Small surveying firms, quarries and farm advisers map several square kilometres at a time, often from a track with no runway. They need an electric fixed-wing survey drone that takes off and lands vertically and flies its survey lines on the wing. One person brings it by van, puts it together beside the track and flies several times a day. It is sold from a catalogue, and buyers do their own repairs, so damaged parts must be replaceable one by one.

It carries a downward-looking mapping camera of 0.65 kg: body 104 × 110 × 60 mm, lens 62 mm across and 22 mm long, four M3 holes on 80 × 84 mm. It flies on two packs that buyers already own, used in series: each 22.8 V, 25 Ah, 210 × 90 × 65 mm and 2.36 kg.

The maker is a small drone-airframe shop. It has no laminating room, and 150 aircraft a year cannot pay for large hard moulding tools. The selling price should be near 20,000 dollars without the camera.

| Need | Target or limit |
|---|---|
| Volume | 150 a year |
| Span | 2.5 m, nominal |
| Longest piece when packed | 1.6 m |
| Take-off mass | 14 kg at most |
| Payload, camera included | 2 kg |
| Flight time with the camera | 2 hours, with take-off and landing |
| Survey speed | 25 m/s or slower, a quarter above the stall |
| Power in hover at 14 kg | 2,550 W at 45.6 V |
| Greatest vertical thrust | 1.5 times take-off weight |
| Load in turns | 2 g |
| Weather | 0 to 40 °C, light showers |
| Rigging | 15 minutes, one person, hand keys |
| Emergency stop | A control on the outside stops every motor, whatever the autopilot does |

**Design reasoning**

**What 14 kg asks of the airframe**

1. **Load cases.** The weight is 14 × 9.81 = 137 N. Vertical thrust must reach 206 N, and a 2 g turn puts 275 N on the wing. For landing I let one leg take the whole weight, with half as much sideways.

2. **Wing area.** With 0.53 m² and a lift coefficient of 1.5, the stall is √(2 × 137 / (1.225 × 0.53 × 1.5)) = 17 m/s. A quarter more is 21 m/s, inside the 25 m/s limit.

**Hovering and cruising with different propellers**

3. **Four lift rotors and a tail pusher.** Tilting the lift rotors would save a motor. But a 5.4 in pitch advances 0.137 m a turn, so at 21 m/s it needs 9,200 rpm merely to keep pace, close to its 9,700 rpm peak. A tail-sitter would stand 1.4 m tall with its wing broadside to the wind. A separate 17 × 12 in pusher advances 25 m/s at 5,000 rpm.

4. **Rotors of 406 mm.** Their discs total 0.518 m². Ideal hover power is 137^1.5 / √(2 × 1.225 × 0.518) = 1,423 W; at an assumed 56% overall efficiency that is 2,540 W. Rotors of 356 mm would need 14% more and miss the limit. I estimate 58 N each at 9,700 rpm and 1.2 N m. Hover at 7,500 rpm then needs 0.72 N m, against 0.8 rated and 1.4 peak. The drive is direct, with the shaft in two ball bearings.

5. **Rotor places.** The axes stand 415 mm from the centreline, at 60 and 875 mm from the nose. Seen from above, the discs clear the fuselage by about 130 mm, the wing's leading edge by 115 and its trailing edge by 52. The motors lean outward by 4°, so that thrust differences help to turn the aircraft.

**Carrying rotor thrust into a wing that comes apart**

6. **One carbon tube per boom.** It is 30 × 28 mm and runs from pod to pod. At the front stud the moment is 58 N × 394 mm = 22.9 N m. The stud's holes leave a section modulus near 415 mm³, so the stress is about 55 MPa, without the peak at the holes' edges; a drilled tube must be load-tested. Two M4 screws clamp each boom under the wing, and a key keeps it off the wrong side.

7. **Wing joints at the fuselage.** A one-piece wing breaks the 1.6 m limit. Joints outboard of the booms would leave a centre piece 0.9 m wide and 1.4 m long. So each wing slides onto a 20 × 16 mm carbon joiner and a 12 mm rear one. With lift spread evenly, a 2 g turn gives 77 N m at the fuselage's root plates, or 166 MPa in the joiner. The 16 × 13 mm spar carries 48 N m where the joiner ends, or 213 MPa. That neglects the skins.

8. **Snap latches and blind plugs.** A conical pin pushes back a sprung bolt as the wing goes home. Power and signals connect in the same movement.

**Large smooth shapes without laminating**

9. **Formed ASA over cut frames.** Laminated skins would be lighter, but the shop cannot make them, and injection tools for a 1.2 m hull do not pay at this volume. ASA formed to 1.5 mm on the hull and 1.08 mm on the wing needs only simple moulds. Plywood frames stiffen the hull. Foam bonded to both wing skins stops them from buckling between nose and rear spar.

10. **Printed PA12 for the shaped pieces.** Root and boom ribs, saddles, pods, legs and tail panels carry sockets and ducts that would otherwise need many pieces. Printing needs no tools, and a single spare can be made to order.

**Balance, control and standing**

11. **Packs ahead, camera in the middle.** The packs lie side by side between stations 126 and 336. The camera is at 465, near the estimated centre of gravity at 460, so a heavier payload hardly shifts the balance.

12. **Ailerons and V-tail.** An aileron is 487 × 42 mm. At 30 m/s, with a hinge coefficient of 0.3, it needs 551 Pa × 0.487 × 0.042² × 0.3 = 0.14 N m, and a 244 mm long ruddervator half of that. The servo gives 0.35 N m continuously, through equal 17 mm arms.

13. **Three feet.** Two legs under the booms and a ventral fin support it. With legs 60 mm shorter, the pusher's disc would clear the floor by only 6.5 mm, and blades turning over a rough track could throw stones or splinters at the operator. As it stands, the disc clears the floor by 66.5 mm, and a 45 mm stone, the coarsest I assume on a track, by 21. On coarser ground the operator first clears the stones from under the tail. An encoder also lets the controller park the blades level. The front feet reach about 75 mm ahead of the centre of gravity, which is some 240 mm up, so it tips forward only beyond about 17°. The landing load of 69 N sideways puts about 23 MPa in a leg's 1.2 mm wall.

**Power and leads**

14. **Supply.** Hover draws 2,550 / 45.6 = 56 A. All motors at their limits draw 4 × 40 + 53 = 213 A, allowed for seconds through a 150 A fuse. Each wing plug carries 80 A. Lift leads run through the wing and boom tube; the pusher's pair runs down the right side, away from the compass. The arming switch shuts a gate in all five throttle lines.

**Making**

- Formed ASA, trimmed by router: hull shells, covers and wing skins.
- Laser-cut plywood: bulkheads, trays, longerons, webs.
- Printed PA12: fittings, pods, saddles, legs, tail. Hinge bores are reamed.
- Turned, milled or laser-cut 6061: firewall, hardpoints, latch bolts, motor plates. Boom studs are 7075.
- Routed foam: six wing cores.
- Bought: carbon tubes, motors, controllers, servos, plugs, autopilot, radio.

**Assembly and service**

1. Build the plywood frame with radio, autopilot and pusher controller, and bond it into the belly.
2. Add nose, pusher drive, back shell, fin, joiner sleeves and root fairings.
3. Screw in the power board from below, through the payload opening.
4. Build each wing on its spar, and each boom on its tube.
5. Slide on and latch the wings; screw on booms and tail panels.
6. Fit packs and camera, close the covers, and fit the propellers last.

The rear cover opens onto the autopilot and pusher controller. Hinge rods draw out after one set screw is loosened, the ruddervators' with the tail panel off.

**Check against the brief**

- Volume: not shown. No piece needs a hard moulding tool, but the printing and bonding hours for three aircraft a week must be worked out.
- Span: met, 2.50 m.
- Longest piece: met, 1.42 m, the fuselage with pitot and propeller shaft.
- Take-off mass: 14.0 kg by calculation with the 0.65 kg camera, with no reserve, so whatever screwed joints add must be saved elsewhere; to be tested by weighing. **Missed** with 2 kg aboard, which adds 1.35 kg.
- Payload: missed within the mass limit, though the bay is rated for 2 kg. Meeting both means taking out 1.35 kg, a sixth of all but packs and camera. I see no cheap way, so I ask the buyer: may it take off at 15.35 kg with 2 kg aboard?
- Flight time: to be tested. Two minutes of hover take 85 Wh, and two hours at an estimated 410 W take 820 Wh, of 1,140 Wh; the 235 Wh left must cover reserve, ageing and cold.
- Survey speed: 21 m/s by calculation; to be tested.
- Hover power: missed by 10 W on paper, at 2,540 W plus about 20 W for the electronics. The 56% is assumed, so motor and rotor must be measured on a stand, and a better pair found if they fall short.
- Thrust: 232 / 137 = 1.7 by estimate, and 1.5 with 2 kg aboard; to be tested, also on nearly empty packs.
- 2 g turns: to be tested by loading a wing.
- Weather: showers to be tested; the covers close on foam tape, except along the battery cover's long sides, where it must be added if water gets in. From 20 to 0 °C the nylon rib shrinks about 0.27 mm between boom studs, within the rear screw's 0.4 mm of play. Below about −10 °C, or with the rib above 50 °C in the sun, a boom may not go on; the rear hole then needs more play. Controllers and packs are still to be measured at 40 °C.
- Rigging: to be tested. Changing packs means undoing four cover screws, the price of a flush cover.
- Emergency stop: planned through the switch's gate, whose circuit is still to be drawn, then proved on each aircraft. The button lies on the back between the rotors, so a safe reach to it must be worked out too.
- Repairs part by part: missed for glued pieces. Wings, booms, tail panels, motors, servos and control surfaces come off alone, but legs, pods, fin, nose cone and wing tips are bonded, so a broken leg costs a boom and a broken tip a wing. Screws must replace the glue there; these joints have to be worked out for landing and rotor loads, with 16 N m at a leg's top from the sideways load.
- Price: not costed; that must be done before release. Formed sheet, cut plywood, tool-free printing and stock tubes serve it.

The model that follows still has its legs, fin, nose cone and wing tips glued on, like the pods. I hold back its release until screws hold them; the payload waits for the buyer's answer.

design.py (build123d, millimetres) builds the pieces and their assembly, and ends with product, the parts list, where each made piece names the folder of its shop programs. Its other words: bodies: what moves as one, the first standing still; joins: how the copies of a body hold; joints: a tree, each at 0 in the pose drawn; stops: copies that meet at the end of a range; loops: pins that close a linkage; springs: their two ends; cables: drawn only; order: each copy with the way it comes from, and how far; show: about six seconds of the product at work; yearly: how many are made in a year; spec: the ratings, loads, sizes and flows of such a product; drives: what moves each axis; tools: tool points with their payload; balances: it walks, flies, swims or balances. Part 1 of 4:

FILE: design.py
"""Lift-plus-cruise VTOL survey drone: four lift rotors on two booms, a tail pusher, two ailerons and a V-tail."""

import math
from functools import cache
from types import SimpleNamespace as Sizes

from build123d import *


# ---- General. x runs along the left wing, y aft from the nose, z up.
BOND, SLIP, SEAM, LEAD_IN = 0.15, 0.1, 0.5, 0.6  # glue line; play on a tube's diameter; gap round a cover; mouth of a socket
EDGE_BREAK, RIM_GLUE, LIP_GLUE = 0.5, 0.18, 0.2  # the glue line is thicker on a formed shell's rim and inside
PLY, PRINT_WALL = 3, 1.2
CLEAR = {3: 3.4, 4: 4.5}  # clearance holes for M3 and M4
INSERT_LENGTH = 4  # M3 heat-set inserts; their holes are the thread + 1
REAMED, DRILLED = 0.03, 0.05  # play of a hinge rod in a reamed bore, and of a pin in a drilled hole

# ---- Fuselage, along its own axis, which rises from the nose to the pusher.
NOSE_Z, BODY_RISE = 181, 4.5
HULL = [  # station, half width, height over the axis, depth under it
    (0, 0, 0, 0), (25, 46, 44, 31), (75, 73, 72, 45), (150, 92, 95, 57), (260, 105, 110, 68), (400, 108, 113, 78),
    (550, 100, 101, 84), (700, 84, 83, 80), (850, 64, 65, 63), (1000, 47, 48, 42), (1150, 35, 35, 31), (1300, 29, 29, 29)]
FULL, ROUND = 0.625, 0.552  # how square a section is: the hull, and a true ellipse
HULL_WALL = 1.5
LIP_IN, LIP_OUT, LAP = HULL_WALL + LIP_GLUE, HULL_WALL + LIP_GLUE + 1.4, 10  # lips under the seams
NOSE_TIP, NOSE_SEAM, COVER_SEAM, TAIL_SEAM, TAIL_END = 1, 65, 356, 1276, 1290
HATCH = Sizes(start=706, end=925, level=26, side=1, lip=7, studs=[(714, 57), (910, 22)])  # rear cover; studs: station, offset
BAY = Sizes(start=386, end=586, level=-62, side=-1, lip=3.5, studs=[(394, 30), (578, 30)])  # payload bay
SILL, STUD_BOSS, STUD_TOP, STUD_DEPTH, WASHER_T = 7, 10, LIP_IN + SLIP, 9.5, 0.5
SEAL = Sizes(w=6, t=1.5, gap=1.1, seat=HULL_WALL + 1.1, back=HULL_WALL + 2.3)  # foam tape, squeezed by 27%
FRONT_STUDS = [(135, 81), (346, 56)]
HOOP = (338, 368)
NOSE_FRAME, MAIN_FRAME, REAR_FRAME, TAIL_FRAME, FIN_FRAME = 123.5, 370.5, 601.5, 946.5, 1121.5  # middles of the bulkheads
LONGERON_W, LONGERON_T, FRAME_RIM = 10, 6, 14
TAB, TAB_PLAY = 20, 0.15
ROOT_PLATE_X, ROOT_PLATE_LOW, ROOT_TABS = 66, -30, (-15, 40)
BATTERY_TRAY_Z, DECK_Z, AVIONICS_TRAY_Z, BATTERY_TRAY_T = -36, 27.5, -26.5, 2 * PLY  # middles of the plates
DECK_TABS = (420, 550)
VENTS = Sizes(station=38, pitch=14, w=6, length=22)  # cooling air inlet under the nose
PITOT = Sizes(d=4, out=60, inside=26, bush=8, collar=12, land=2, tip=6, cone=9, seat=14)
GNSS = Sizes(station=622, d=52, h=15, base=46, rise=3, spigot=23.6, hole=24, screws=7)
SWITCH_STATION, AERIAL_STATION, FITTING_HOLE = 492, 985, 8
ANTENNA = Sizes(station=468, x=85, d=20, length=48, seat=-62, stud=6, hole=5)

# ---- Equipment
PACK = Sizes(w=65, length=210, h=90, front=126, x=33)  # 6S 25 Ah
STRAPS, STRAP_W, STRAP_T = (185, 285), 20, 1.5
QS10 = Sizes(w=38, h=18, length=24, x=24, z=70, pitch=18, pin=10, shroud=1.5)  # body, pin pitch and pins of the QS10 battery plug
FUSE = Sizes(w=44, h=14, front=10, back=8, flange=(66, 18, 2), screws=56, pitch=30, z=92)  # holder for a MIDI fuse, whose studs are 30 apart
BOARD = Sizes(w=108, length=120, t=1.6, station=476, corner=4, hole=3.2, holes=(98, 110), spacer=10, battery_lead=5.3, lead=3.75)
PADS = Sizes(battery=(15, -48), wing=47, wing_plus=-40, wing_minus=-26, pusher=((-22, -24), (-33, -24)), signal=(48, 32), loom=(-12, 53),
             payload=(-24, 42), radio=(26, 53), throttle=(-34, 32), switch=(14, 53))
CAMERA = Sizes(w=104, length=110, h=60, station=465, z=-54, lens=62, lens_h=22, holes=(80, 84))
RADIO = Sizes(w=56, length=44, h=14, station=562, x=28, holes=40)
BOX = Sizes(w=64, length=104, h=34, station=778, posts=(55, 95), lid=1.5)
PILOT = Sizes(w=44, length=80, h=14, cube=36, cube_h=11, pad=5)
ESC = Sizes(w=22, length=44, h=12, station=900, plate=1.5)
AIRSPEED = Sizes(w=26, length=10, h=20, z=-8)

# ---- Wing, from the leading edge of its root.
ROOT_X, ROOT_Y, ROOT_Z, DIHEDRAL = 122, 357, 268, 2
PANEL, ROOT_CHORD, TIP_CHORD, TIP_BACK = 1028, 276, 152, 76
WING_THICK, WING_CAMBER, CREST, EDGE = 0.14, 0.04, 0.4, 1.0  # NACA 4414 and its trailing edge
SKIN = 1.08
TIP = [  # along the curl: out, up, lean, leading edge, trailing edge
    (0, PANEL, 0, 0, TIP_BACK, TIP_BACK + TIP_CHORD), (32, 1060, 2, 9, 79, 226), (62, 1089, 12, 28, 86, 223),
    (91, 1111, 29, 47, 101, 218), (114, 1124, 48, 59, 125, 213), (130, 1131, 63, 65, 158, 207)]
FAIRING, ROOT_RIB, TIP_SPIGOT = 55, 14, 12
JOINER = Sizes(d=20, bore=16, sleeve=22, y=80, z=13.5, reach=190)
REAR_JOINER = Sizes(d=12, bore=10, sleeve=14, y=185, z=10, reach=42)
JOINER_ROOM = 0.5  # past each end of a joiner, so that it never holds a wing off its seat
SPAR = Sizes(d=16, bore=13, y=115, z=5.5, start=3, end=1025)
INNER_RIB = Sizes(x=190, t=2 * PLY, way=46, way_w=26)  # it passes the joiner's load to the spar; its cable slot
CORES = {"root": (46, 186.5), "boom": (195, 276.5), "outer": (307.5, 1015.5)}  # rigid foam of 35 kg a cubic metre is bonded all over to both skins
CHANNELS = {  # for the leads, in each core's underside: start, end, width, height of the roof
    "root": [((30, 39), (200, 47), 24, 11)],
    "boom": [((180, 45), (290, 52), 22, 10.5), ((180, 49), (290, 67), 22, 13.5)],
    "outer": [((295, 44), (1028, 96), 10, 6), ((295, 44), (440, 157), 10, 6), ((440, 157), (720, 157), 10, 9)]}
PLUG = Sizes(w=30, h=11, length=12, pitch=15, pin=3.5, y=38, z=6.5, boom_y=63, boom_z=-10.5)
LATCH = Sizes(x=-14, y=131, z=11.5, t=5, front=-11, back=25.5, low=-5.5, arch=5.2, high=16, travel=3.5,
              dowels=(-4, 22), guide=8.5, pin=3, deep=22, spring=6.5, recess=12.5, knob=(14, 40, 6), ridge=5)
LOCK_PIN = Sizes(d=9, neck=4, over=0.5, tip=3, land=0.5, cone=25, flange=12, flange_t=2, seat=4)  # its cone pushes the bolt back as the wing goes home; its neck reaches over the bolt's slot both ways
SPRING = Sizes(wire=0.5, outer=4.6, coils=11, free=21, fitted=16)
LIGHT = Sizes(at=50, y=125, z=7.5, d=8, length=7)

FLAP_CHORD, FLAP_GAP, FLAP_WALL = 42, 1, 0.9
AILERON = Sizes(at=748, z=4.5, nose=6.1, half=235.5, horn=16, rod=4, rod_end=314, notch=25, skin=4, web=10.5, throw=20, cover=-9, tilt=3)
AILERON_PLAY = Sizes(inner=0.3, outer=1.3, end=1.5)  # the inner lugs locate the aileron; it grows with heat past the outer ones and into its end gaps
RUDDER = Sizes(at=215, nose=4.8, length=244, rod=3, bearing=11, throw=25, cover=-7.8)
ROD_SCREW = Sizes(x=4.5, d=2.5, length=4, insert=3)  # a set screw in an insert beside each horn holds the hinge rod
LUG = Sizes(w=4, eye=8.4, foot=14, h=8.4, tenon=(6, 3))
SERVO = Sizes(ahead=50, w=30, t=10, length=32.5, gap=3.5, axis=8, lug=19, lug_t=2, arm=17, arm_t=2, shaft=5, plug_way=(12, 8))
SERVO_COVER = Sizes(w=53, length=52, t=1, x=-16.5, y=-43, screws=(47, 38), gap=0.2)
CLEVIS = Sizes(w=5, h=4, length=16, slot=2.2, fork=8, pin=1.5, rod=30)

# ---- Booms, from the tube's axis.
BOOM_X, BOOM_Z, FRONT_ROTOR, REAR_ROTOR = 415, 248, 60, 875
ROTOR_REST = (-3, -3, 4, 0)
CANT = 4  # the lift motors lean outward, so that their thrust helps their torque to yaw
ARM = Sizes(d=30, bore=28, start=45)  # one tube runs from pod to pod
SADDLE = [(335, 16.5, 16.5, 16.5), (355, 17.5, 22, 17.5), (380, 19, 29, 18.5), (420, 20, 37, 19), (520, 19.5, 37, 18), (585, 18, 35, 17.5), (612, 17, 27, 17), (634, 16.5, 17, 16.5)]
SADDLE_WALL, BOOM_RIB_W = 1.8, 30
BOOM_RIB_HOLES = ((138, 19), (159, 16), (179, 12))  # place and diameter
HARDPOINT = Sizes(d=12, flange=16, floor=0.5, pad=24, float=0.4)  # the stud's top bears on its floor; the rear one floats fore and aft until it is bonded
HARDPOINTS = [Sizes(y=97, low=-9, high=26, flange=6, sink=6, head=7.5, hole=CLEAR[4], bore=8.1, seat=-9.5, pad=BOOM_RIB_W, screw=30),
              Sizes(y=233, low=-8.5, high=8.5, flange=4.5, sink=5, head=8, hole=4.8, bore=9, seat=-3.5, pad=22, screw=12)]  # the rear one leaves the nylon rib room to grow against the carbon boom
BOOM_STUD = Sizes(d=8, flange=14, flange_t=1.5, under=16.5, thread=12, drilled=15)  # through saddle and tube from below
BOOM_KEY = Sizes(x=11, w=4, length=10, h=12)  # outboard only, so that a boom doesn't fit the other wing
FOOT_T, FOOT_CHORD, FOOT_W, LEG_PEG = 5, 26, 10, 428
SOLE, POWDER_HOLE = 3, 5  # the rubber foot bears on a closed end
LEG = [(FOOT_T, 382, FOOT_CHORD, FOOT_W), (125, 380, 51, 12), (185, 370, 76, 14), (210, 358, 91, 16), (226, 339, 113, 18), (240, 314, 144, 20)]  # height, leading edge, chord, thickness
POD = Sizes(d=70, low=-19, high=9, wall=2, corner=12, neck=85, posts=27, post=13, plate=65, plate_z=2, plate_t=3)
POD_PIN = Sizes(d=4, length=6, y=58, angle=45, top=17.5)  # two in each neck clock the pod on its tube
POD_SLEEVE = Sizes(d=5.5, bore=3.2, length=5, flange=9, flange_t=1, lead_in=0.3)  # it takes the screw's clamp off the nylon
LIFT = Sizes(d=61, h=27, stator=54, stack=12, base=50, deep=4, circle=25, screw=3, shaft=6, bearing=13, seat=20, stud=4, stud_h=5, way=21)  # base: 4 x M3 on a 25 circle
PUSH = Sizes(d=50, h=46, stator=42, stack=30, base=48, deep=6, circle=30, screw=4, shaft=8, bearing=16, seat=22, stud=8, stud_h=28, way=16)  # base: 4 x M4 on a 30 circle; M8 shaft
LIFT_BLADE = [(8, 17, 6.5, 0), (28, 22, 5.2, 9), (50, 38, 4.2, 17), (75, 43, 3.7, 16), (110, 38, 3, 11.5), (150, 29, 2.3, 8.5), (185, 19, 1.6, 7), (203, 9, 1.2, 6)]  # 16 x 5.4: radius, chord, thickness, angle
PUSH_BLADE = [(9, 19, 10, 0), (30, 22, 7, 24), (55, 31, 5, 39), (90, 35, 4, 28), (130, 31, 3.2, 20.5), (170, 23, 2.4, 16), (200, 15, 1.7, 13.5), (216, 8, 1.2, 12.5)]  # 17 x 12
LIFT_HUB, PUSH_HUB = Sizes(d=24, h=8, screws=12, clamp=22, clamp_t=2), Sizes(d=28, h=14, washer=24, washer_t=3, bevel=1.5)  # rotor hub: 2 x M3 at 12 on a 4 pilot

# ---- Tail, from the point where the two panels' planes meet.
TAIL_Z, TAIL_RISE, TAIL_THICK, TAIL_WALL = 273, 33, 0.11, 1.0
TAIL_SET, TAIL_PIVOT = 3, 1180  # nose down against the wing, so that it cruises with the ruddervators near their middle
TAIL_ROOT, TAIL_JOINT = (18, 1068, 1269), 80  # out, leading edge, trailing edge
TAIL_SPLIT = 241  # a bonded seam, so that each part fits the printer
TAIL_TIP = [(345, 1195, 1287), (358, 1202, 1288), (368, 1214, 1288), (374, 1230, 1288), (377, 1250, 1287)]
TAIL_RODS = [Sizes(d=8, bore=6, y=1145, start=20, end=160), Sizes(d=6, bore=4, y=1207, start=20, end=140)]
TAIL_SOCKET, UNDER_TAIL = 3, (1040, 1300)  # wall on a rod's diameter; the stations that carry tail and fin
TAIL_PLUG = Sizes(w=12, h=6, length=8, y=1184)
LOCK = Sizes(y=1165, z=9.5, w=9, t=1.5, screw=48, fixed=(88, 98), mouth=1, ramp=12)
FIN = [(FOOT_T, 1262, FOOT_CHORD, FOOT_W), (105, 1229, 57, 11), (167, 1182, 99, 13), (220, 1146, 130, 15), (256, 1127, 147, 17)]
FIN_PEGS, PEG_D = [(1165, 249), (1215, 254)], 10  # their tops
PUSHER_Z = 282.5
FIREWALL = Sizes(d=50, t=3, skirt=12, wall=3, screws=7.5, centre=12, seat=26.5)
ENCODER = Sizes(d=18, h=3, magnet=6, magnet_h=2.5)  # behind the pusher's shaft
GROMMET = Sizes(d=9, bore=6.5, flange=11, lip=1, groove=3)

# ---- Frames of reference.
ALONG_X, ALONG_Y, FLIP = Rot(0, 90, 0), Rot(-90, 0, 0), Rot(180, 0, 0)  # each turns z to +x, +y, -z
ACROSS_X = Plane.YZ.location  # a flat piece that stands fore and aft
BODY = Pos(0, 0, NOSE_Z) * Rot(BODY_RISE, 0, 0)
WING = Pos(ROOT_X, ROOT_Y, ROOT_Z) * Rot(0, -DIHEDRAL, 0)
TAIL = Pos(0, TAIL_PIVOT, TAIL_Z) * Rot(TAIL_SET, 0, 0) * Pos(0, -TAIL_PIVOT, 0) * Rot(0, -TAIL_RISE, 0)
BOOM = Pos(BOOM_X, 0, BOOM_Z)
PUSHER = Pos(0, TAIL_END, PUSHER_Z) * ALONG_Y
CUT, KEEP = Mode.SUBTRACT, Mode.INTERSECT


# ======== Outer shapes and plain features

def blend(rows, at):
    """The row at `at`, on a smooth curve through rows that begin with their place."""
    k = max(i for i in range(len(rows) - 1) if i == 0 or rows[i][0] <= at)

    def slope(i):
        sides = [(a, b) for a, b in zip(rows, rows[1:]) if rows[i] in (a, b)]
        weights = [1 / (b[0] - a[0]) for a, b in sides]
        return [sum(w * w * (b[j] - a[j]) for w, (a, b) in zip(weights, sides)) / sum(weights) for j in range(len(rows[0]))]

    h = rows[k + 1][0] - rows[k][0]
    t = (at - rows[k][0]) / h
    return [(1 + 2 * t) * (1 - t) ** 2 * a + t * (1 - t) ** 2 * h * p + t * t * (3 - 2 * t) * b + t * t * (t - 1) * h * q
            for a, b, p, q in zip(rows[k], rows[k + 1], slope(k), slope(k + 1))]


def steps(a, b, count):
    return [a + (b - a) * k / count for k in range(count + 1)]


def solve(function, low, high):
    """Where a function changes its sign between low and high."""
    for _ in range(40):
        middle = (low + high) / 2
        low, high = (middle, high) if (function(middle) > 0) == (function(low) > 0) else (low, middle)
    return low


def hull_row(station, inset=0.0):
    """Half width, height and depth of the hull, inset under its outside."""
    rows = [(math.sqrt(s), *sizes) for s, *sizes in HULL]
    here, next_ = (blend(rows, math.sqrt(station + step))[1:] for step in (0, 0.01))
    return [a - inset * math.hypot(1, (b - a) / 0.01) for a, b in zip(here, next_)]


def quarter(w, h, t, full=FULL):
    """A point of the quarter section that runs from (w, 0) to (0, h)."""
    a, b, c, d = (1 - t) ** 3, 3 * t * (1 - t) ** 2, 3 * t * t * (1 - t), t ** 3
    return w * (a + b + c * full), h * (b * full + c + d)


def hull_z(station, x, side=1, inset=0.0):
    w, top, depth = hull_row(station, inset)
    h = top if side > 0 else -depth
    return quarter(w, h, solve(lambda t: quarter(w, h, t)[0] - abs(x) - 1e-9, 0, 1))[1]


def hull_x(station, z, inset=0.0):
    w, top, depth = hull_row(station, inset)
    h = top if z > 0 else depth
    return quarter(w, h, solve(lambda t: quarter(w, h, t)[1] - abs(z), 0, 1))[0]


def on_hull(station, x, side=1):
    """A place on the skin, with z along its outward normal."""
    point = lambda ds, dx: Vector(x + dx, station + ds, hull_z(station + ds, x + dx, side))
    aft = point(0.5, 0) - point(-0.5, 0)
    return Plane(point(0, 0), aft, (point(0, 0.5) - point(0, -0.5)).cross(aft) * side).location


def arch(y, w, h, full=FULL):
    """Half a section, from +w over h to -w."""
    return [Edge.make_bezier((w, y, 0), (w, y, h * full), (w * full, y, h), (0, y, h)),
            Edge.make_bezier((0, y, h), (-w * full, y, h), (-w, y, h * full), (-w, y, 0))]


def oval(y, w, top, depth, full=FULL):
    return Wire(arch(y, w, top, full) + arch(y, -w, -depth, full))


def stations(start, end):
    """Sections lie closer where the nose curves."""
    a, b = math.sqrt(start), math.sqrt(end)
    return [q * q for q in steps(a, b, max(3, round((b - a) / 0.6)))]


def half_of(shell, x, y, side):
    """A shell trimmed to length, and at its rim for the glue line."""
    with BuildPart() as trimmed:
        add(shell)
        slab(x, y, (side * RIM_GLUE / 2, side * 200), KEEP)
    return trimmed.part


@cache
def hull(start, end, inset=0.0):
    return Solid.make_loft([oval(s, *hull_row(s, inset)) for s in stations(start, end)])


@cache
def hull_shell(start, end, side, outer=0.0, inner=HULL_WALL):
    """The upper (1) or lower (-1) half of the skin."""
    def section_at(s):
        (w, *h), (v, *g) = hull_row(s, outer), hull_row(s, inner)
        return Wire([*arch(s, w, side * h[side < 0]), Edge.make_line((-w, s, 0), (-v, s, 0)), *arch(s, -v, side * g[side < 0]), Edge.make_line((v, s, 0), (w, s, 0))])
    return half_of(Solid.make_loft([section_at(s) for s in stations(start - 2 * LAP, end + 2 * LAP)]), EVERYWHERE, (start, end), side)


def foil_point(q, chord, thick, camber=0.0, inset=0.0, edge=EDGE):
    """A four-digit NACA section: q runs from -1 under the trailing edge, through 0 at the nose, to 1 above it."""
    def outside(q):
        s = q * q
        half = 5 * thick * chord * (0.2969 * abs(q) - 0.126 * s - 0.3516 * s ** 2 + 0.2843 * s ** 3 - 0.1036 * s ** 4) + edge / 2 * s
        return s * chord, camber * chord * (1 - ((s - CREST) / (CREST if s < CREST else 1 - CREST)) ** 2) + math.copysign(half, q)
    (x, y), (x0, y0), (x1, y1) = outside(q), outside(q - 1e-5), outside(q + 1e-5)
    run = math.hypot(x1 - x0, y1 - y0)
    return x + inset * (y1 - y0) / run, y - inset * (x1 - x0) / run


def foil_curve(plane, start, end, *section, **more):
    qs = steps(start, end, round(14 * abs(end - start)))
    return Edge.make_spline([plane.from_local_coords(foil_point(q, *section, **more)) for q in qs], parameters=steps(0, 1, len(qs) - 1))


def foil(plane, chord, thick, camber=0.0, inset=0.0, edge=EDGE):
    """A closed section with its nose at the plane's origin. An inset one ends where its two sides near each other."""
    end = math.sqrt(1 - max(inset + 0.4 - edge / 2, 0) / thick / chord) if inset > 0 else 1
    curve = foil_curve(plane, -end, end, chord, thick, camber, inset, edge=edge)
    return Wire([curve, Edge.make_line(curve @ 1, curve @ 0)])


def span_plane(x, y):
    return Plane((x, y, 0), (0, 1, 0), (1, 0, 0))


def wing_row(x):
    """Leading edge and chord."""
    return TIP_BACK * x / PANEL, ROOT_CHORD + (TIP_CHORD - ROOT_CHORD) * x / PANEL


def wing_z(x, y, side, inset=0.0):
    lead, chord = wing_row(x)
    point = lambda q: foil_point(q, chord, WING_THICK, WING_CAMBER, inset)
    return point(solve(lambda q: point(q)[0] + lead - y, 0, side))[1]


def wing_middle(x, y):
    return (wing_z(x, y, 1) + wing_z(x, y, -1)) / 2


@cache
def wing(start, end, inset=0.0):
    return Solid.make_loft([foil(span_plane(x, wing_row(x)[0]), wing_row(x)[1], WING_THICK, WING_CAMBER, inset) for x in (start, end)], True)


def wing_plug(*ends):
    """What is bonded inside the skins, through (x, inset): it eases off toward its faces, where the glue forms a wedge."""
    return Solid.make_loft([foil(span_plane(x, wing_row(x)[0]), wing_row(x)[1], WING_THICK, WING_CAMBER, inset) for x, inset in ends], True)


def closed(*curves_and_points):
    """A wire through curves and points, with straight lines between them."""
    ends = [(c @ 0, c @ 1) if isinstance(c, Edge) else (c, c) for c in curves_and_points]
    lines = [Edge.make_line(a[1], b[0]) for a, b in zip(ends, ends[1:] + ends[:1])]
    return Wire([e for c, line in zip(curves_and_points, lines) for e in ([c, line] if isinstance(c, Edge) else [line])])


def wing_shell(side):
    """The skin above (1) or below (-1) the chord plane."""
    def section_at(x):
        lead, chord = wing_row(x)
        plane, sizes = span_plane(x, lead), (chord, WING_THICK, WING_CAMBER)
        rim = solve(lambda q: foil_point(q, *sizes, SKIN)[1], side / 2, side)
        return closed(foil_curve(plane, 0, side, *sizes), Vector(x, lead + chord, 0), foil_curve(plane, rim, 0, *sizes, SKIN))
    return half_of(Solid.make_loft([section_at(0), section_at(PANEL)], True), (SLIP, PANEL - BOND), EVERYWHERE, side)


def tip_plane(at):
    _, x, z, lean, lead, trail = blend(TIP, at)
    return Plane((x, lead, z), (0, 1, 0), (math.cos(math.radians(lean)), 0, math.sin(math.radians(lean)))), trail - lead


def tip(start, end, inset=0.0):
    thinning = lambda at: 1 - 0.3 * at / TIP[-1][0]
    return Solid.make_loft([foil(*tip_plane(at), WING_THICK * thinning(at), WING_CAMBER, inset) for at in steps(start, end, 10)])


def tail_row(x):
    t = (x - TAIL_ROOT[0]) / (TAIL_TIP[0][0] - TAIL_ROOT[0])
    return [a + (b - a) * t for a, b in zip(TAIL_ROOT, TAIL_TIP[0])]


def tail_loft(rows, inset=0.0):
    return Solid.make_loft([foil(span_plane(x, lead), trail - lead, TAIL_THICK, 0, inset) for x, lead, trail in rows], len(rows) == 2)


def strut(rows, start, end, inset=0.0):
    """A leg or fin, through level sections."""
    return Solid.make_loft([foil(Plane((0, lead, z), (0, 1, 0), (0, 0, 1)), chord, thick / chord, 0, inset, edge=3)
                            for z, lead, chord, thick in (blend(rows, at) for at in steps(start, end, 14))])


def saddle_body(inset=0.0):
    rows = [blend(SADDLE, y) for y in steps(SADDLE[0][0], SADDLE[-1][0], 20)]
    return Solid.make_loft([oval(y, *(size - inset for size in sizes), ROUND) for y, *sizes in rows])


def peg(places, d, low, high, mode=Mode.ADD):
    """A cylinder along z of each place."""
    with Locations(*[p * Pos(0, 0, (low + high) / 2) for p in (places if isinstance(places, list) else [places])]):
        Cylinder(d / 2, abs(high - low), mode=mode)


def socket(places, d, depth):
    """A bore down from each place, with a lead-in."""
    with Locations(*(places if isinstance(places, list) else [places])):
        CounterSinkHole(d / 2, d / 2 + LEAD_IN, depth, 90)


def slab(x, y, z, mode=Mode.ADD, at=Location()):
    """A box between two x, two y and two z."""
    with Locations(at * Pos(*(sum(ends) / 2 for ends in (x, y, z)))):
        Box(*(abs(b - a) for a, b in (x, y, z)), mode=mode)


def about(middle, size):
    return middle - size / 2, middle + size / 2


def corners(w, length, z=0.0):
    return [Pos(x, y, z) for y in about(0, length) for x in about(0, w)]


def ring_of(radius, count=4, start=45):
    return [Rot(0, 0, start + 360 * k / count) * Pos(radius, 0, 0) for k in range(count)]


def twin(place, flip="x"):
    """The same place on the right side, for a piece that is mirrored in, or symmetric about, its own x, y or z."""
    plane = Plane(place)
    across = lambda v, turned=False: Vector(-v.X, v.Y, v.Z) * (-1 if turned else 1)
    return Plane(across(plane.origin), across(plane.x_dir, flip == "x"), across(plane.z_dir, flip == "z")).location


def pair(*places, flip="x"):
    """The places on the left, then their twins."""
    return [*places, *(twin(p, flip) for p in places)]


def mirrored(left):
    with BuildPart() as right:
        add(left.mirror(Plane.YZ))
    return right.part


EVERYWHERE = (-1500, 1500)

# ======== Places that several pieces share

IN_BODY, IN_WING, IN_BOOM = BODY.inverse(), WING.inverse(), BOOM.inverse()
MAIN_AXIS, REAR_AXIS = (Pos((WING * Pos(0, j.y, j.z)).position) * ALONG_X for j in (JOINER, REAR_JOINER))  # level, at the left root
LEVEL = Rot(0, DIHEDRAL, 0)  # all that meets at the wing's root lies along the joiners
ROOT_PLUG = Pos(0, PLUG.y, PLUG.z) * LEVEL * ACROSS_X
BOOM_AT, _, BOOM_LEVEL = (IN_WING * BOOM).position  # the tube's axis, seen from the wing
BOOM_PLUG = Pos(BOOM_AT, PLUG.boom_y, PLUG.boom_z) * Rot(0, 0, 90)
HARDPOINT_AT = [Pos(BOOM_AT, h.y, 0) for h in HARDPOINTS]
BOOM_STUD_AT = [place * Pos(0, 0, BOOM_LEVEL - BOOM_STUD.under) for place in HARDPOINT_AT]
BOOM_KEY_AT = HARDPOINT_AT[0] * Pos(BOOM_KEY.x, 0, HARDPOINTS[0].seat)
POD_PINS = [Pos(0, POD_PIN.y, 0) * Rot(0, angle, 0) for angle in (POD_PIN.angle, -POD_PIN.angle)]
WING_SWEEP = math.degrees(math.atan((TIP_BACK + TIP_CHORD - ROOT_CHORD) / PANEL))
TAIL_SWEEP = math.degrees(math.atan((TAIL_TIP[0][2] - TAIL_ROOT[2]) / (TAIL_TIP[0][0] - TAIL_ROOT[0])))
AILERON_HINGE = Pos(AILERON.at, sum(wing_row(AILERON.at)) - FLAP_CHORD, AILERON.z) * Rot(0, 0, WING_SWEEP)
AILERON_DROOP = Rot(-math.degrees(math.atan(AILERON.z / FLAP_CHORD)), 0, 0)
AILERON_SPAN = 2 * AILERON.half + AILERON.horn
INNER_LUG = AILERON.horn / 2 + AILERON.notch - AILERON_PLAY.outer + AILERON_PLAY.inner
OUTER_LUG = AILERON_SPAN / 2 - AILERON.notch
HINGE_LUGS = [-OUTER_LUG, -INNER_LUG, INNER_LUG, OUTER_LUG]
ROD_SCREW_AT, HORN_EYE = Pos(ROD_SCREW.x, 0, 0) * FLIP, Pos(0, 0, -SERVO.arm) * ALONG_X
RUDDER_HINGE = Pos(RUDDER.at, tail_row(RUDDER.at)[2] - FLAP_CHORD, 0) * Rot(0, 0, TAIL_SWEEP)
WING_COVER = Pos(SERVO_COVER.x, SERVO_COVER.y, AILERON.cover) * Rot(AILERON.tilt, 0, 0)  # the seats of the servo covers, from the hinge
TAIL_COVER = Pos(SERVO_COVER.x, SERVO_COVER.y, RUDDER.cover)
SERVO_MIDDLE = (-SERVO.gap - SERVO.length / 2, SERVO.w / 2 - SERVO.axis)  # of its case, from its arm's pivot
SERVO_LUGS = [Pos(SERVO_MIDDLE[0], SERVO_MIDDLE[1] + y, 0) for y in (-SERVO.lug, SERVO.lug)]
SERVO_AT = Pos(0, -SERVO.ahead, 0)
TAIL_PLUG_AT = Pos(TAIL_JOINT, TAIL_PLUG.y, 0) * ACROSS_X
PIN_AT = Pos(0, LATCH.y, LATCH.z) * LEVEL
LATCH_AT = PIN_AT * Pos(LATCH.x, 0, 0)
KNOB_AT = LATCH_AT * Pos(0, (LATCH.front + LATCH.back) / 2, LATCH.recess + SEAM)
DOWELS_AT = [PIN_AT * Pos(-LATCH.deep, y, LATCH.guide) * ALONG_X for y in LATCH.dowels]
SPRING_AT = LATCH_AT * Pos(0, LATCH.back, LATCH.spring) * ALONG_Y
FIN_PEGS_AT = [Pos(0, y, z) for y, z in FIN_PEGS]
LIGHT_AT = Pos(0, LIGHT.y - tip_plane(LIGHT.at)[0].origin.Y, 0) * tip_plane(LIGHT.at)[0].location * Rot(90, 0, 0) * Pos(0, 0, LIGHT.z)
GNSS_AT, SWITCH_AT, AERIAL_AT = (on_hull(s, 0) for s in (GNSS.station, SWITCH_STATION, AERIAL_STATION))
ANTENNA_AT = Pos(ANTENNA.x, ANTENNA.station, ANTENNA.seat) * FLIP
PITOT_AT = Pos(0, NOSE_TIP, 0) * Rot(90, 0, 0)
FIREWALL_SCREWS = [Pos(0, 0, -FIREWALL.screws) * Rot(0, 0, angle) * ALONG_X for angle in (0, 90, 180, 270)]
FUSE_AT, FUSE_EARS = Pos(0, MAIN_FRAME - PLY / 2, FUSE.z) * Rot(90, 0, 0), [Pos(x, 0, 0) for x in about(0, FUSE.screws)]
BOARD_AT = Pos(0, BOARD.station, DECK_Z - PLY / 2 - BOARD.spacer - BOARD.t)  # it hangs under the deck, and drops out through the payload bay
RADIO_AT = Pos(RADIO.x, RADIO.station, DECK_Z + PLY / 2)
BOX_AT = Pos(0, BOX.station, AVIONICS_TRAY_Z + PLY / 2)
CAMERA_AT = Pos(0, CAMERA.station, CAMERA.z)
RADIO_HOLES = [Pos(x, 0, 0) for x in about(0, RADIO.holes)]
CAMERA_LOOP = (-30, 575)  # the leads hang here, so that the camera drops far enough to be unplugged
SIDE_WAY, WAY_D = (76, -14), 8  # the airspeed lead's holes in the bulkheads


def studs(rows, side=1):
    return [on_hull(s, hand * x, side) for s, x in rows for hand in (1, -1)]


def crossing(place):
    """Station and height at which a place of the left wing root passes through the fuselage."""
    point = (IN_BODY * place).position
    return point.Y, point.Z


TAIL_WAYS = [(place, d) for y, d in (*((rod.y, rod.d + TAIL_SOCKET + 2 * BOND) for rod in TAIL_RODS), (TAIL_PLUG.y, FITTING_HOLE))
             for place in pair(IN_BODY * TAIL * Pos(TAIL_JOINT / 2, y, 0) * ALONG_X)]
FIN_WAYS = [IN_BODY * place * FLIP for place in FIN_PEGS_AT]
WING_WAYS = [(crossing(MAIN_AXIS), JOINER.sleeve + 0.5), (crossing(REAR_AXIS), REAR_JOINER.sleeve + 0.5), (crossing(WING * ROOT_PLUG * Pos(0, 0, -25)), JOINER.sleeve + 0.5)]


# ======== Fuselage

def opening(hatch, margin=0.0, mode=CUT):
    """All that a hatch takes of the hull, grown by a margin."""
    slab(EVERYWHERE, (hatch.start - margin, hatch.end + margin), (hatch.level - hatch.side * margin, hatch.side * 200), mode)


def stud_bosses(places):
    """Posts under a cover's screws, each with the hole for an insert."""
    peg(places, STUD_BOSS, -STUD_DEPTH, -STUD_TOP)
    peg(places, 4, -STUD_DEPTH + 1, 0, CUT)


def make_belly_shell():
    with BuildPart() as shell:
        add(hull_shell(NOSE_SEAM + BOND, TAIL_SEAM - BOND, -1))
        opening(BAY)
        peg(ANTENNA_AT, ANTENNA.hole, -30, 10, CUT)
        peg(FIN_WAYS, PEG_D + 2 * BOND, 0, 15, CUT)
    return shell.part


def make_back_shell():
    with BuildPart() as shell:
        add(hull_shell(COVER_SEAM, TAIL_SEAM - BOND, 1))
        opening(HATCH)
        for (station, z), d in WING_WAYS:
            peg(Pos(0, station, z) * ALONG_X, d, -150, 150, CUT)
        for place, d in TAIL_WAYS:
            peg(place, d, -20, 5, CUT)
        peg(GNSS_AT, GNSS.hole, -10, 5, CUT)
        peg([SWITCH_AT, AERIAL_AT], FITTING_HOLE, -10, 5, CUT)
    return shell.part


def make_front_cover():
    with BuildPart() as cover:
        add(hull_shell(NOSE_SEAM + SEAM, COVER_SEAM - SEAM, 1))
        peg(studs(FRONT_STUDS), CLEAR[3], -5, 5, CUT)
    return cover.part


def make_rear_cover():
    with BuildPart() as cover:
        add(hull_shell(HATCH.start - LAP, HATCH.end + LAP, 1))
        opening(HATCH, -SEAM, KEEP)
        peg(studs(HATCH.studs), CLEAR[3], -5, 5, CUT)
    return cover.part


def hatch_frame(hatch):
    """A lip that is bonded in round an opening, with a rebate for the seal and a boss under each of the cover's screws."""
    with BuildPart() as frame:
        add(hull_shell(hatch.start - 2 * LAP, hatch.end + 2 * LAP, hatch.side, LIP_IN, SEAL.back))
        opening(hatch, SILL - 0.5, KEEP)
        with BuildPart(mode=CUT):
            add(hull_shell(hatch.start - 2 * LAP, hatch.end + 2 * LAP, hatch.side, 0, SEAL.seat))
            opening(hatch, 0, KEEP)
        slab(EVERYWHERE, (hatch.start + 2 * LAP, hatch.end - 2 * LAP), (hatch.level + hatch.side * hatch.lip, hatch.side * 200), CUT)
        stud_bosses(studs(hatch.studs, hatch.side))
    return frame.part


def make_hatch_frame():
    return hatch_frame(HATCH)


def make_bay_frame():
    return hatch_frame(BAY)


def make_hatch_seal(hatch):
    with BuildPart() as seal:
        add(hull_shell(hatch.start - 2 * LAP, hatch.end + 2 * LAP, hatch.side, SEAL.seat - SEAL.t, SEAL.seat))
        opening(hatch, -SEAM - SLIP, KEEP)
        slab(EVERYWHERE, (hatch.start + SEAM + SEAL.w, hatch.end - SEAM - SEAL.w), (hatch.level + hatch.side * (hatch.lip - SEAM), hatch.side * 200), CUT)
        peg(studs(hatch.studs, hatch.side), STUD_BOSS + SEAM, -5, 5, CUT)
    return seal.part


NOSE_SEAL, HOOP_SEAL = NOSE_SEAM + 2 * SEAM + SEAL.w / 2, COVER_SEAM - 2 * SEAM - SEAL.w / 2  # under the front cover's ends


def make_cover_seal(station):
    with BuildPart() as seal:
        add(hull_shell(*about(station, 2 * LAP), 1, SEAL.seat - SEAL.t, SEAL.seat))
        slab(EVERYWHERE, about(station, SEAL.w), (LONGERON_T / 2 + SEAM, 200), KEEP)
        peg(studs(FRONT_STUDS[1:]), STUD_BOSS + SEAM, -5, 5, CUT)
    return seal.part


def seal_groove(station):
    with BuildPart() as groove:
        add(hull_shell(*about(station, 2 * LAP), 1, 0, SEAL.seat))
        slab(EVERYWHERE, about(station, SEAL.w + SEAM), (LONGERON_T / 2, 200), KEEP)
    return groove.part


def make_lens_seal():
    with BuildPart() as seal:
        peg(Location(), CAMERA.lens + 2 * SEAL.t, 0, SEAL.w)
        peg(Location(), CAMERA.lens, 0, SEAL.w, CUT)
    return seal.part


def make_cover_hoop():
    """The lip under the front cover's rear edge, with a groove for the seal."""
    with BuildPart() as hoop:
        add(hull_shell(*HOOP, 1, LIP_IN, SEAL.back))
        add(seal_groove(HOOP_SEAL), mode=CUT)
        slab(EVERYWHERE, EVERYWHERE, (-10, LONGERON_T / 2 + SEAM), CUT)
        stud_bosses(studs(FRONT_STUDS[1:]))
    return hoop.part


def make_left_cover_lug():
    """Bonded to the nose bulkhead; drawn from its screw's place on the skin."""
    stud = studs(FRONT_STUDS[:1])[0]
    with BuildPart() as lug:
        slab((-16, 5), about(0, STUD_BOSS + 2), (-STUD_DEPTH, -STUD_TOP))
        slab((-16, -6), EVERYWHERE, (-LIP_IN - 1.5, 0), CUT)
        slab(EVERYWHERE, (0, NOSE_FRAME + PLY / 2), EVERYWHERE, CUT, stud.inverse())
        peg(Location(), 4, -STUD_DEPTH + 1, 0, CUT)
    return lug.part


def make_right_cover_lug():
    return mirrored(make_left_cover_lug())


def make_payload_bay():
    """The belly hatch, which carries the camera on four posts."""
    posts = [CAMERA_AT * c for c in corners(*CAMERA.holes)]
    with BuildPart() as bay:
        peg(posts, STUD_BOSS + 1, -40, 0)
        peg(CAMERA_AT, CAMERA.lens + 8, -40, -12)
        add(hull(BAY.start, BAY.end, HULL_WALL / 2), mode=KEEP)
        add(hull_shell(BAY.start - LAP, BAY.end + LAP, -1) & Solid.make_box(300, BAY.end - BAY.start - 2 * SEAM, 100, Plane((-150, BAY.start + SEAM, BAY.level - SEAM - 100))))
        peg(CAMERA_AT, CAMERA.lens + 2 * SEAL.gap, -50, 0, CUT)
        socket(CAMERA_AT * Pos(0, 0, -12), CAMERA.lens + 2 * SEAL.gap, 2)
        peg(posts, CLEAR[3], -50, 0, CUT)
        peg(posts, 6.5, -50, -4, CUT)
        peg(studs(BAY.studs, -1), CLEAR[3], -5, 5, CUT)
    return bay.part


def make_nose_cone():
    with BuildPart() as nose:
        add(hull(NOSE_TIP, NOSE_SEAM))
        add(hull(NOSE_SEAM - 2, NOSE_SEAM + LAP, LIP_IN))
        add(hull(NOSE_TIP + 4, NOSE_SEAM - 4, HULL_WALL), mode=CUT)
        add(hull(NOSE_SEAM - 6, NOSE_SEAM + LAP + 1, SEAL.back), mode=CUT)
        add(seal_groove(NOSE_SEAL), mode=CUT)
        peg(PITOT_AT, PITOT.bush + 5, -PITOT.seat, -2)
        socket(PITOT_AT, PITOT.bush + SLIP, PITOT.seat + 1)
        with BuildSketch(Plane.XY.offset(-10)):
            with Locations((0, VENTS.station)), GridLocations(VENTS.pitch, 0, 3, 1):
                SlotOverall(VENTS.length, VENTS.w, rotation=90)
        extrude(amount=-50, mode=CUT)
    return nose.part


def make_pitot_bush():
    bore, seat, collar = (PITOT.d + SLIP) / 2, PITOT.bush / 2, PITOT.collar / 2
    with BuildPart() as bush:
        with BuildSketch(Plane.XZ):
            Polygon((bore, -PITOT.seat), (seat - EDGE_BREAK, -PITOT.seat), (seat, EDGE_BREAK - PITOT.seat), (seat, 0), (collar, 0), (collar, PITOT.land),
                    (PITOT.tip / 2, PITOT.cone), (bore, PITOT.cone), align=None)
        revolve(axis=Axis.Z)
    return bush.part


def make_tail_ring():
    """Closes the hull, and is the seat for the firewall."""
    end = IN_BODY * PUSHER
    with BuildPart() as ring:
        add(hull(TAIL_SEAM, HULL[-1][0]))
        add(hull(TAIL_SEAM - LAP, TAIL_SEAM + 2, LIP_IN))
        peg(end, 100, 0, 30, CUT)
        peg(end, FIREWALL.d - 2, -40, 0, CUT)
        socket(end, FIREWALL.d + 2 * SLIP, FIREWALL.skirt)
        peg([end * s for s in FIREWALL_SCREWS], CLEAR[3], 20, 35, CUT)
        peg([end * s for s in FIREWALL_SCREWS], 6.5, FIREWALL.seat, 35, CUT)
    return ring.part


def make_left_tail_root():
    """Bonded to the back shell. Its rod sockets pass through the shell, and are mitred to those of the other side."""
    lock = Pos(LOCK.screw, LOCK.y, LOCK.z)
    with BuildPart() as stub:
        add(tail_loft([TAIL_ROOT, tail_row(TAIL_JOINT)]))
        with BuildPart(mode=CUT):
            add(tail_loft([tail_row(TAIL_ROOT[0] - 3), tail_row(TAIL_JOINT - 2.5)], PRINT_WALL))
            slab((-LOCK.w, TAIL_JOINT), about(0, LOCK.w + 3), (-7, 10), CUT, lock)
            slab(about(0, TAIL_PLUG.w + 3), about(0, TAIL_PLUG.h + 3), (-TAIL_PLUG.length, 0), CUT, TAIL_PLUG_AT)
        add(hull(*UNDER_TAIL, -BOND).moved(TAIL.inverse() * BODY), mode=CUT)
        for rod in TAIL_RODS:
            peg(Pos(0, rod.y, 0) * ALONG_X, rod.d + TAIL_SOCKET, -10, TAIL_JOINT - 1)
            socket(Pos(TAIL_JOINT, rod.y, 0) * ALONG_X, rod.d + 2 * SLIP, TAIL_JOINT - rod.start + 1)
        slab((-50, SLIP), EVERYWHERE, EVERYWHERE, CUT, TAIL.inverse())
        slab(about(0, TAIL_PLUG.w + 0.2), about(0, TAIL_PLUG.h + 0.2), (-TAIL_PLUG.length - 1, 1), CUT, TAIL_PLUG_AT)
        slab((-LOCK.w / 2 - SEAM, TAIL_JOINT), about(0, LOCK.w + 0.4), (0, 4), CUT, lock)
        slab((-8, 2), about(0, LOCK.w + 0.4), (0, 4), CUT, Pos(TAIL_JOINT, LOCK.y, LOCK.z - LOCK.mouth) * Rot(0, LOCK.ramp, 0))
        peg(lock, 4, -8, 1, CUT)
    return stub.part


def make_right_tail_root():
    return mirrored(make_left_tail_root())


def make_ventral_fin():
    with BuildPart() as fin:
        add(strut(FIN, FIN[0][0], FIN[-1][0]))
        add(strut(FIN, FOOT_T + SOLE, FIN[-2][0] + 8, PRINT_WALL), mode=CUT)
        peg(Pos(0, FIN[0][1] + FOOT_CHORD / 3, FOOT_T), POWDER_HOLE, -1, SOLE + 1, CUT)
        add(hull(*UNDER_TAIL, -BOND).moved(BODY), mode=CUT)
        peg(FIN_PEGS_AT, PEG_D, -15, 0)
    return fin.part


def make_firewall():
    """A cup in the tail ring; the pusher's base bears on its face."""
    with BuildPart() as cup:
        peg(Location(), FIREWALL.d, -FIREWALL.skirt, 0)
        chamfer(cup.edges().filter_by(GeomType.CIRCLE), EDGE_BREAK)
        peg(Location(), FIREWALL.d - 2 * FIREWALL.wall, -FIREWALL.skirt, -FIREWALL.t, CUT)
        peg(Location(), FIREWALL.centre, -5, 1, CUT)
        peg(ring_of(PUSH.circle / 2), CLEAR[4], -5, 1, CUT)
        peg(ring_of(PUSH.way, start=0), GROMMET.d, -5, 1, CUT)
        peg(FIREWALL_SCREWS, 3, 20, 30, CUT)
    return cup.part


def bulkhead(station, slots=(), windows=(), holes=(), rim=None):
    """Fits the hull at both of its faces, and is notched for the longerons. Slots and windows: x, z, width, height; holes: x, z, diameter."""
    sizes = [min(both) for both in zip(*(hull_row(s, LIP_IN) for s in about(station, PLY)))]
    outline = lambda less: Face(oval(0, *(size - less for size in sizes)).rotate(Axis.X, -90))
    with BuildSketch() as sketch:
        add(outline(0))
        if rim:
            add(outline(FRAME_RIM) & Face.make_rect(300, 200, Plane((0, rim + 100, 0))), mode=CUT)
        with Locations(*[(x * sizes[0], 0) for x in (1, -1)]):
            Rectangle(2 * (LONGERON_W + TAB_PLAY), LONGERON_T + TAB_PLAY, mode=CUT)
        for x, z, w, h in slots:
            with Locations((x, z)):
                Rectangle(w + TAB_PLAY, h + TAB_PLAY, mode=CUT)
        for x, z, w, h in windows:
            with Locations((x, z)):
                RectangleRounded(w, h, min(w, h) / 3, mode=CUT)
        for x, z, d in holes:
            with Locations((x, z)):
                Circle(d / 2, mode=CUT)
    return sketch.sketch


def plate(sketch, t=PLY):
    with BuildPart() as flat:
        extrude(sketch, t / 2, both=True)
    return flat.part


ROOT_SLOTS = [(x, z, PLY, TAB) for x in (ROOT_PLATE_X, -ROOT_PLATE_X) for z in ROOT_TABS]
BATTERY_SLOTS = [(x, BATTERY_TRAY_Z, TAB, BATTERY_TRAY_T) for x in (-30, 30)]
AVIONICS_SLOTS = [(x, AVIONICS_TRAY_Z, TAB, PLY) for x in (-18, 18)]


def make_nose_bulkhead():
    return plate(bulkhead(NOSE_FRAME, BATTERY_SLOTS, [(-40, -10, 36, 24), (40, -10, 36, 24)], [(SIDE_WAY[0] - 4, SIDE_WAY[1], WAY_D)], rim=14))


def make_main_bulkhead():
    sockets = [(x, QS10.z, QS10.w, QS10.h) for x in (QS10.x, -QS10.x)] + [(0, FUSE.z, FUSE.w, FUSE.h)]
    ears = [(x, FUSE.z, CLEAR[3]) for x in about(0, FUSE.screws)]
    return plate(bulkhead(MAIN_FRAME, ROOT_SLOTS + BATTERY_SLOTS + sockets, [(0, 15, 112, 80), (0, -59, 60, 14)], [(*SIDE_WAY, WAY_D), *ears]))


def make_rear_bulkhead():
    return plate(bulkhead(REAR_FRAME, ROOT_SLOTS + AVIONICS_SLOTS, [(0, 27, 112, 90), (0, -53, 76, 32)], [(*SIDE_WAY, WAY_D)]))


def make_tail_bulkhead():
    return plate(bulkhead(TAIL_FRAME, AVIONICS_SLOTS, [(0, 6, 62, 56)]))


def make_fin_bulkhead():
    return plate(bulkhead(FIN_FRAME, windows=[(0, 0, 38, 48)]))


def make_longeron():
    """Lies across the seam of the two shells, and is the front cover's lip."""
    ends = (NOSE_SEAM + LAP + 2, TAIL_SEAM - LAP - 2)
    outer = [(min(hull_x(s, z, LIP_IN) for z in about(0, LONGERON_T)), s) for s in stations(*ends)]
    with BuildSketch() as sketch:
        add(Face(closed(Edge.make_spline([Vector(x, s) for x, s in outer]), Edge.make_spline([Vector(x - LONGERON_W + SEAM, s) for x, s in outer[::-1]]))))
    return plate(sketch.sketch, LONGERON_T)


def tabs(start, end, offsets):
    """Tabs that pass through the bulkheads at both ends of a plate whose y runs aft."""
    with Locations(*[(x, y) for x in offsets for y in (start, end)]):
        Rectangle(TAB, PLY)


def windows(places, w, length):
    with Locations(*places):
        RectangleRounded(w, length, min(w, length) / 4, mode=CUT)


def make_root_plate():
    """Carries the joiners' sleeves. Its x runs down and its y aft."""
    start, end = MAIN_FRAME + PLY / 2, REAR_FRAME - PLY / 2
    top = [Vector(-hull_z(s, ROOT_PLATE_X + PLY / 2, 1, LIP_OUT), s) for s in steps(start, end, 6)]
    with BuildSketch() as sketch:
        add(Face(closed(Edge.make_spline(top), Vector(-ROOT_PLATE_LOW, end), Vector(-ROOT_PLATE_LOW, start))))
        tabs(MAIN_FRAME, REAR_FRAME, [-z for z in ROOT_TABS])
        for ((station, z), _), d in zip(WING_WAYS, (JOINER.sleeve + 2 * SLIP, REAR_JOINER.sleeve + 2 * SLIP, 34)):
            with Locations((-z, station)):
                Circle(d / 2, mode=CUT)
        with Locations(*[(-DECK_Z, s) for s in DECK_TABS]):
            Rectangle(PLY + TAB_PLAY, TAB + TAB_PLAY, mode=CUT)
        windows([(2, s) for s in (420, 485, 550)], 36, 50)
        windows([(-53, 495)], 36, 54)
    return plate(sketch.sketch)


def make_power_deck():
    """The board hangs under it, with its parts and plugs in the window."""
    with BuildSketch() as sketch:
        with Locations((0, (MAIN_FRAME + REAR_FRAME) / 2)):
            Rectangle(2 * ROOT_PLATE_X - PLY, REAR_FRAME - MAIN_FRAME - PLY)
        with Locations(*[(x, s) for x in (ROOT_PLATE_X, -ROOT_PLATE_X) for s in DECK_TABS]):
            Rectangle(PLY, TAB)
        with Locations((0, BOARD.station)):
            RectangleRounded(BOARD.holes[0] - 14, BOARD.length + 2, 4, mode=CUT)
            RectangleRounded(BOARD.w + 4, BOARD.holes[1] - 14, 4, mode=CUT)
        windows([(CAMERA_LOOP[0], 568)], 44, 40)
        windows([(0, 392)], 90, 22)
        with Locations(*[Pos(0, BOARD.station) * c for c in corners(*BOARD.holes)], *[Pos(RADIO.x, RADIO.station) * h for h in RADIO_HOLES]):
            Circle(CLEAR[3] / 2, mode=CUT)
    return plate(sketch.sketch)


BATTERY_STOP = PACK.front + PACK.length + 1 + BATTERY_TRAY_T / 2


def make_battery_tray():
    start, end, half = NOSE_FRAME + PLY / 2, MAIN_FRAME - PLY / 2, PACK.x + PACK.w / 2
    with BuildSketch() as sketch:
        Polygon((half - 12, start), (half, start + 35), (half, end), (-half, end), (-half, start + 35), (12 - half, start), align=None)
        tabs(NOSE_FRAME, MAIN_FRAME, [slot[0] for slot in BATTERY_SLOTS])
        windows([(x, s) for x in (-PACK.x, PACK.x) for s in (170, 235, 300)], 38, 52)
        with Locations(*[(slot[0], BATTERY_STOP) for slot in BATTERY_SLOTS]):
            Rectangle(TAB + TAB_PLAY, BATTERY_TRAY_T + TAB_PLAY, mode=CUT)
    return plate(sketch.sketch, BATTERY_TRAY_T)


def make_battery_stop():
    with BuildSketch() as sketch:
        with Locations((0, BATTERY_TRAY_T / 2 + 11)):
            Rectangle(110, 22)
        fillet(sketch.vertices().group_by(Axis.Y)[-1], 6)
        with Locations(*[(slot[0], 0) for slot in BATTERY_SLOTS]):
            Rectangle(TAB, BATTERY_TRAY_T)
    return plate(sketch.sketch, BATTERY_TRAY_T)


def make_avionics_tray():
    start, end = REAR_FRAME + PLY / 2, TAIL_FRAME - PLY / 2
    with BuildSketch() as sketch:
        Polygon((56, start), (48, BOX.station + 60), (34, end), (-34, end), (-48, BOX.station + 60), (-56, start), align=None)
        tabs(REAR_FRAME, TAIL_FRAME, [slot[0] for slot in AVIONICS_SLOTS])
        windows([(0, 660)], 80, 90)
        windows([(0, BOX.station)], 40, 76)
        windows([(0, ESC.station)], ESC.w, ESC.length)
        with Locations(*[(x, y) for x in about(0, BOX.posts[0]) for y in about(BOX.station, BOX.posts[1])]):
            Circle(CLEAR[3] / 2, mode=CUT)
    return plate(sketch.sketch)

def make_cooling_plate():
    with BuildSketch() as sketch:
        RectangleRounded(ESC.w + 30, ESC.length + 20, 5)
    return plate(sketch.sketch, ESC.plate)


def make_avionics_box():
    """Keeps the draught from the autopilot's barometers; the leads enter at both ends."""
    with BuildPart() as box:
        with BuildSketch():
            RectangleRounded(BOX.w, BOX.length, 4.5)
        extrude(amount=BOX.h)
        with BuildSketch(Plane.XY.offset(HULL_WALL)):
            RectangleRounded(BOX.w - 2 * PRINT_WALL, BOX.length - 2 * PRINT_WALL, 3)
        extrude(amount=BOX.h, mode=CUT)
        peg(corners(*BOX.posts), 7.5, 0, BOX.h)
        peg(corners(*BOX.posts), 2.3, 0, BOX.h, CUT)
        slab(about(0, PILOT.w - 2), EVERYWHERE, (HULL_WALL + PILOT.pad + 1, HULL_WALL + PILOT.pad + PILOT.h - 1), CUT)
    return box.part


def make_avionics_lid():
    with BuildSketch() as sketch:
        RectangleRounded(BOX.w, BOX.length, 4.5)
        with GridLocations(*BOX.posts, 2, 2):
            Circle(CLEAR[3] / 2, mode=CUT)
    return plate(sketch.sketch, BOX.lid)


def make_damping_pad():
    with BuildSketch() as sketch:
        RectangleRounded(PILOT.w - 4, PILOT.length - 6, 4)
        windows([(0, 0)], PILOT.w - 22, PILOT.length - 24)
    return plate(sketch.sketch, PILOT.pad)


def make_power_board():
    with BuildPart() as board:
        with BuildSketch():
            RectangleRounded(BOARD.w, BOARD.length, BOARD.corner)
            with GridLocations(*BOARD.holes, 2, 2):
                Circle(BOARD.hole / 2, mode=CUT)
            with Locations(*[(hand * PADS.battery[0], PADS.battery[1]) for hand in (1, -1)]):
                Circle(BOARD.battery_lead / 2, mode=CUT)
            with Locations(*PADS.pusher, *[(hand * PADS.wing, y) for hand in (1, -1) for y in (PADS.wing_plus, PADS.wing_minus)]):
                Circle(BOARD.lead / 2, mode=CUT)
        extrude(amount=BOARD.t)
    return board.part


def make_gnss_base():
    with BuildPart() as base:
        peg(Location(), GNSS.base, -8, GNSS.rise)
        add(hull(GNSS.station - 40, GNSS.station + 40, -BOND).moved(GNSS_AT.inverse()), mode=CUT)
        peg(Location(), GNSS.spigot, -3, 1)
        peg([Pos(0, y, 0) for y in (-GNSS.screws, GNSS.screws)], CLEAR[3], -5, 5, CUT)
        peg(Location(), 6, -5, 5, CUT)
    return base.part


def make_antenna_base():
    with BuildPart() as base:
        peg(Location(), ANTENNA.d, -28, 0)
        add(hull(ANTENNA.station - 30, ANTENNA.station + 30, -BOND).moved(ANTENNA_AT.inverse()), mode=CUT)
        peg(Location(), ANTENNA.stud + 2 * SLIP, -30, 0, CUT)
    return base.part


def make_left_root_fairing():
    """Bonded to the back shell; holds the sleeves' ends, the wing's socket and its latch."""
    axes = [IN_WING * axis for axis in (MAIN_AXIS, REAR_AXIS)]
    with BuildPart() as fairing:
        add(wing(-FAIRING, -SLIP))
        with BuildPart(mode=CUT):
            add(wing(-FAIRING - 1, -2.5, PRINT_WALL))
            peg(axes[0], JOINER.sleeve + 4, -FAIRING - 5, 0, CUT)
            peg(axes[1], REAR_JOINER.sleeve + 4, -FAIRING - 5, 0, CUT)
            slab(about(0, PLUG.w + 3), about(0, PLUG.h + 3), (-PLUG.length, 0), CUT, ROOT_PLUG)
            slab((-12.5, 20), (LATCH.front - 5, LATCH.back + SPRING.fitted + 2), (LATCH.low - 2, 30), CUT, LATCH_AT)
        add(hull(COVER_SEAM - 30, HATCH.start, -BOND).moved(IN_WING * BODY), mode=CUT)
        peg(axes[0], JOINER.sleeve + 2 * SLIP, -FAIRING - 5, 2, CUT)
        peg(axes[1], REAR_JOINER.sleeve + 2 * SLIP, -FAIRING - 5, 2, CUT)
        slab(about(0, PLUG.w + 0.2), about(0, PLUG.h + 0.2), (-PLUG.length - 1, 1), CUT, ROOT_PLUG)
        slab(about(0, LATCH.t + 0.4), (LATCH.front - SEAM, LATCH.back + LATCH.travel + SEAM), (LATCH.low - SEAM, 30), CUT, LATCH_AT)
        peg(SPRING_AT, SPRING.outer + 0.6, 0, SPRING.fitted, CUT)
        with BuildSketch(Plane(KNOB_AT * Pos(0, LATCH.travel / 2, -SEAM))):
            RectangleRounded(LATCH.knob[0] + 2, LATCH.knob[1] + LATCH.travel + 2, 5)
        extrude(amount=10, mode=CUT)
        socket(PIN_AT * ALONG_X, LOCK_PIN.d + 0.3, lock_pin_profile()[-1][1] + SEAM)
        peg(DOWELS_AT, LATCH.pin + SLIP, 0, LATCH.deep + 1, CUT)
    return fairing.part


def make_right_root_fairing():
    return mirrored(make_left_root_fairing())


def make_latch_bolt():
    """It runs on two dowels, and its straight edge drops into the lock pin's neck. x runs aft from the pin, y up."""
    edge = LOCK_PIN.neck / 2 + SLIP
    with BuildSketch() as sketch:
        Polygon((edge, LATCH.low), (LATCH.back, LATCH.low), (LATCH.back, LATCH.high), (LATCH.front, LATCH.high), (LATCH.front, LATCH.arch), (edge, LATCH.arch), align=None)
        fillet(sketch.vertices(), 1.5)
        with Locations(*[(x - LATCH.travel / 2, LATCH.guide) for x in LATCH.dowels]):
            SlotCenterToCenter(LATCH.travel, LATCH.pin + SLIP, mode=CUT)
    return plate(sketch.sketch, LATCH.t)


def make_latch_knob():
    w, length, h = LATCH.knob
    with BuildPart() as knob:
        with BuildSketch():
            RectangleRounded(w, length, 4)
        extrude(amount=h)
        fillet(knob.edges().group_by(Axis.Z)[-1], 1.5)
        slab(about(0, LATCH.t + 0.2), about(0, LATCH.back - LATCH.front + 0.2), (0, LATCH.high - LATCH.recess - SEAM + SLIP), CUT)
        peg(Pos(0, -4, h) * ALONG_X, LATCH.ridge, *about(0, w - 4))  # for the thumb
        peg([Pos(0, y, h + 0.4) * ALONG_X for y in steps(2, 14, 3)], 2.4, -w, w, CUT)
    return knob.part


def make_latch_spring():
    with BuildPart() as spring:
        peg(Location(), SPRING.outer, 0, SPRING.fitted)
        peg(Location(), SPRING.outer - 2 * SPRING.wire, 0, SPRING.fitted, CUT)
    return spring.part


def lock_pin_profile():
    """Radius and height from the flange to the nose; z = 0 is the wing's root face."""
    r, neck, flange, a, b = LOCK_PIN.d / 2, LOCK_PIN.neck / 2, LOCK_PIN.flange / 2, *about(-LATCH.x, LATCH.t + 0.4 + 2 * LOCK_PIN.over)
    back, land = -LOCK_PIN.seat - LOCK_PIN.flange_t, b + LOCK_PIN.land
    nose = land + (r - LOCK_PIN.tip / 2) / math.tan(math.radians(LOCK_PIN.cone))
    return [(flange, back), (flange, -LOCK_PIN.seat), (r, -LOCK_PIN.seat), (r, a), (neck, a), (neck, b), (r, b), (r, land), (LOCK_PIN.tip / 2, nose)]


def make_lock_pin():
    profile = lock_pin_profile()
    with BuildPart() as pin:
        with BuildSketch(Plane.XZ):
            Polygon((0, profile[0][1]), *profile, (0, profile[-1][1]), align=None)
        revolve(axis=Axis.Z)
    return pin.part


# ======== Wings and tail panels

ROOM = SKIN + LIP_GLUE
EASED = ROOM + 0.3


def skin_openings(side):
    """For the aileron and the hardpoints; underneath also for the servo and the boom's plug."""
    hinge = Pos(0, 0, -AILERON.z) * AILERON_HINGE
    with BuildSketch() as sketch:
        with Locations(hinge * Pos(0, FLAP_CHORD / 2, 0)):
            RectangleRounded(AILERON_SPAN + 2 * AILERON_PLAY.end, FLAP_CHORD + 2 * AILERON.skin, 1.6)
        for h in HARDPOINTS:
            with Locations((BOOM_AT, h.y)):
                if side > 0:
                    Circle(HARDPOINT.flange / 2 + SEAM)
                else:
                    RectangleRounded(h.pad + 2 * SEAM, HARDPOINT.pad + 2 * SEAM, 1.6)
        if side < 0:
            with Locations(hinge * Pos(SERVO_COVER.x, SERVO_COVER.y, 0)):
                RectangleRounded(SERVO_COVER.w + 2 * SEAM, SERVO_COVER.length + 2 * SEAM, 3)
            with Locations((BOOM_AT, PLUG.boom_y)):
                RectangleRounded(PLUG.h + 3, PLUG.w + 3, 2.5)
    return sketch.sketch


def wing_skin(side):
    with BuildPart() as skin:
        add(wing_shell(side))
        extrude(skin_openings(side), 30, both=True, mode=CUT)
    return skin.part


def make_left_upper_skin():
    return wing_skin(1)


def make_left_lower_skin():
    return wing_skin(-1)


def make_right_upper_skin():
    return mirrored(wing_skin(1))


def make_right_lower_skin():
    return mirrored(wing_skin(-1))


def web_y(x):
    """The middle of the rear spar's web."""
    return sum(wing_row(x)) - FLAP_CHORD - AILERON.web
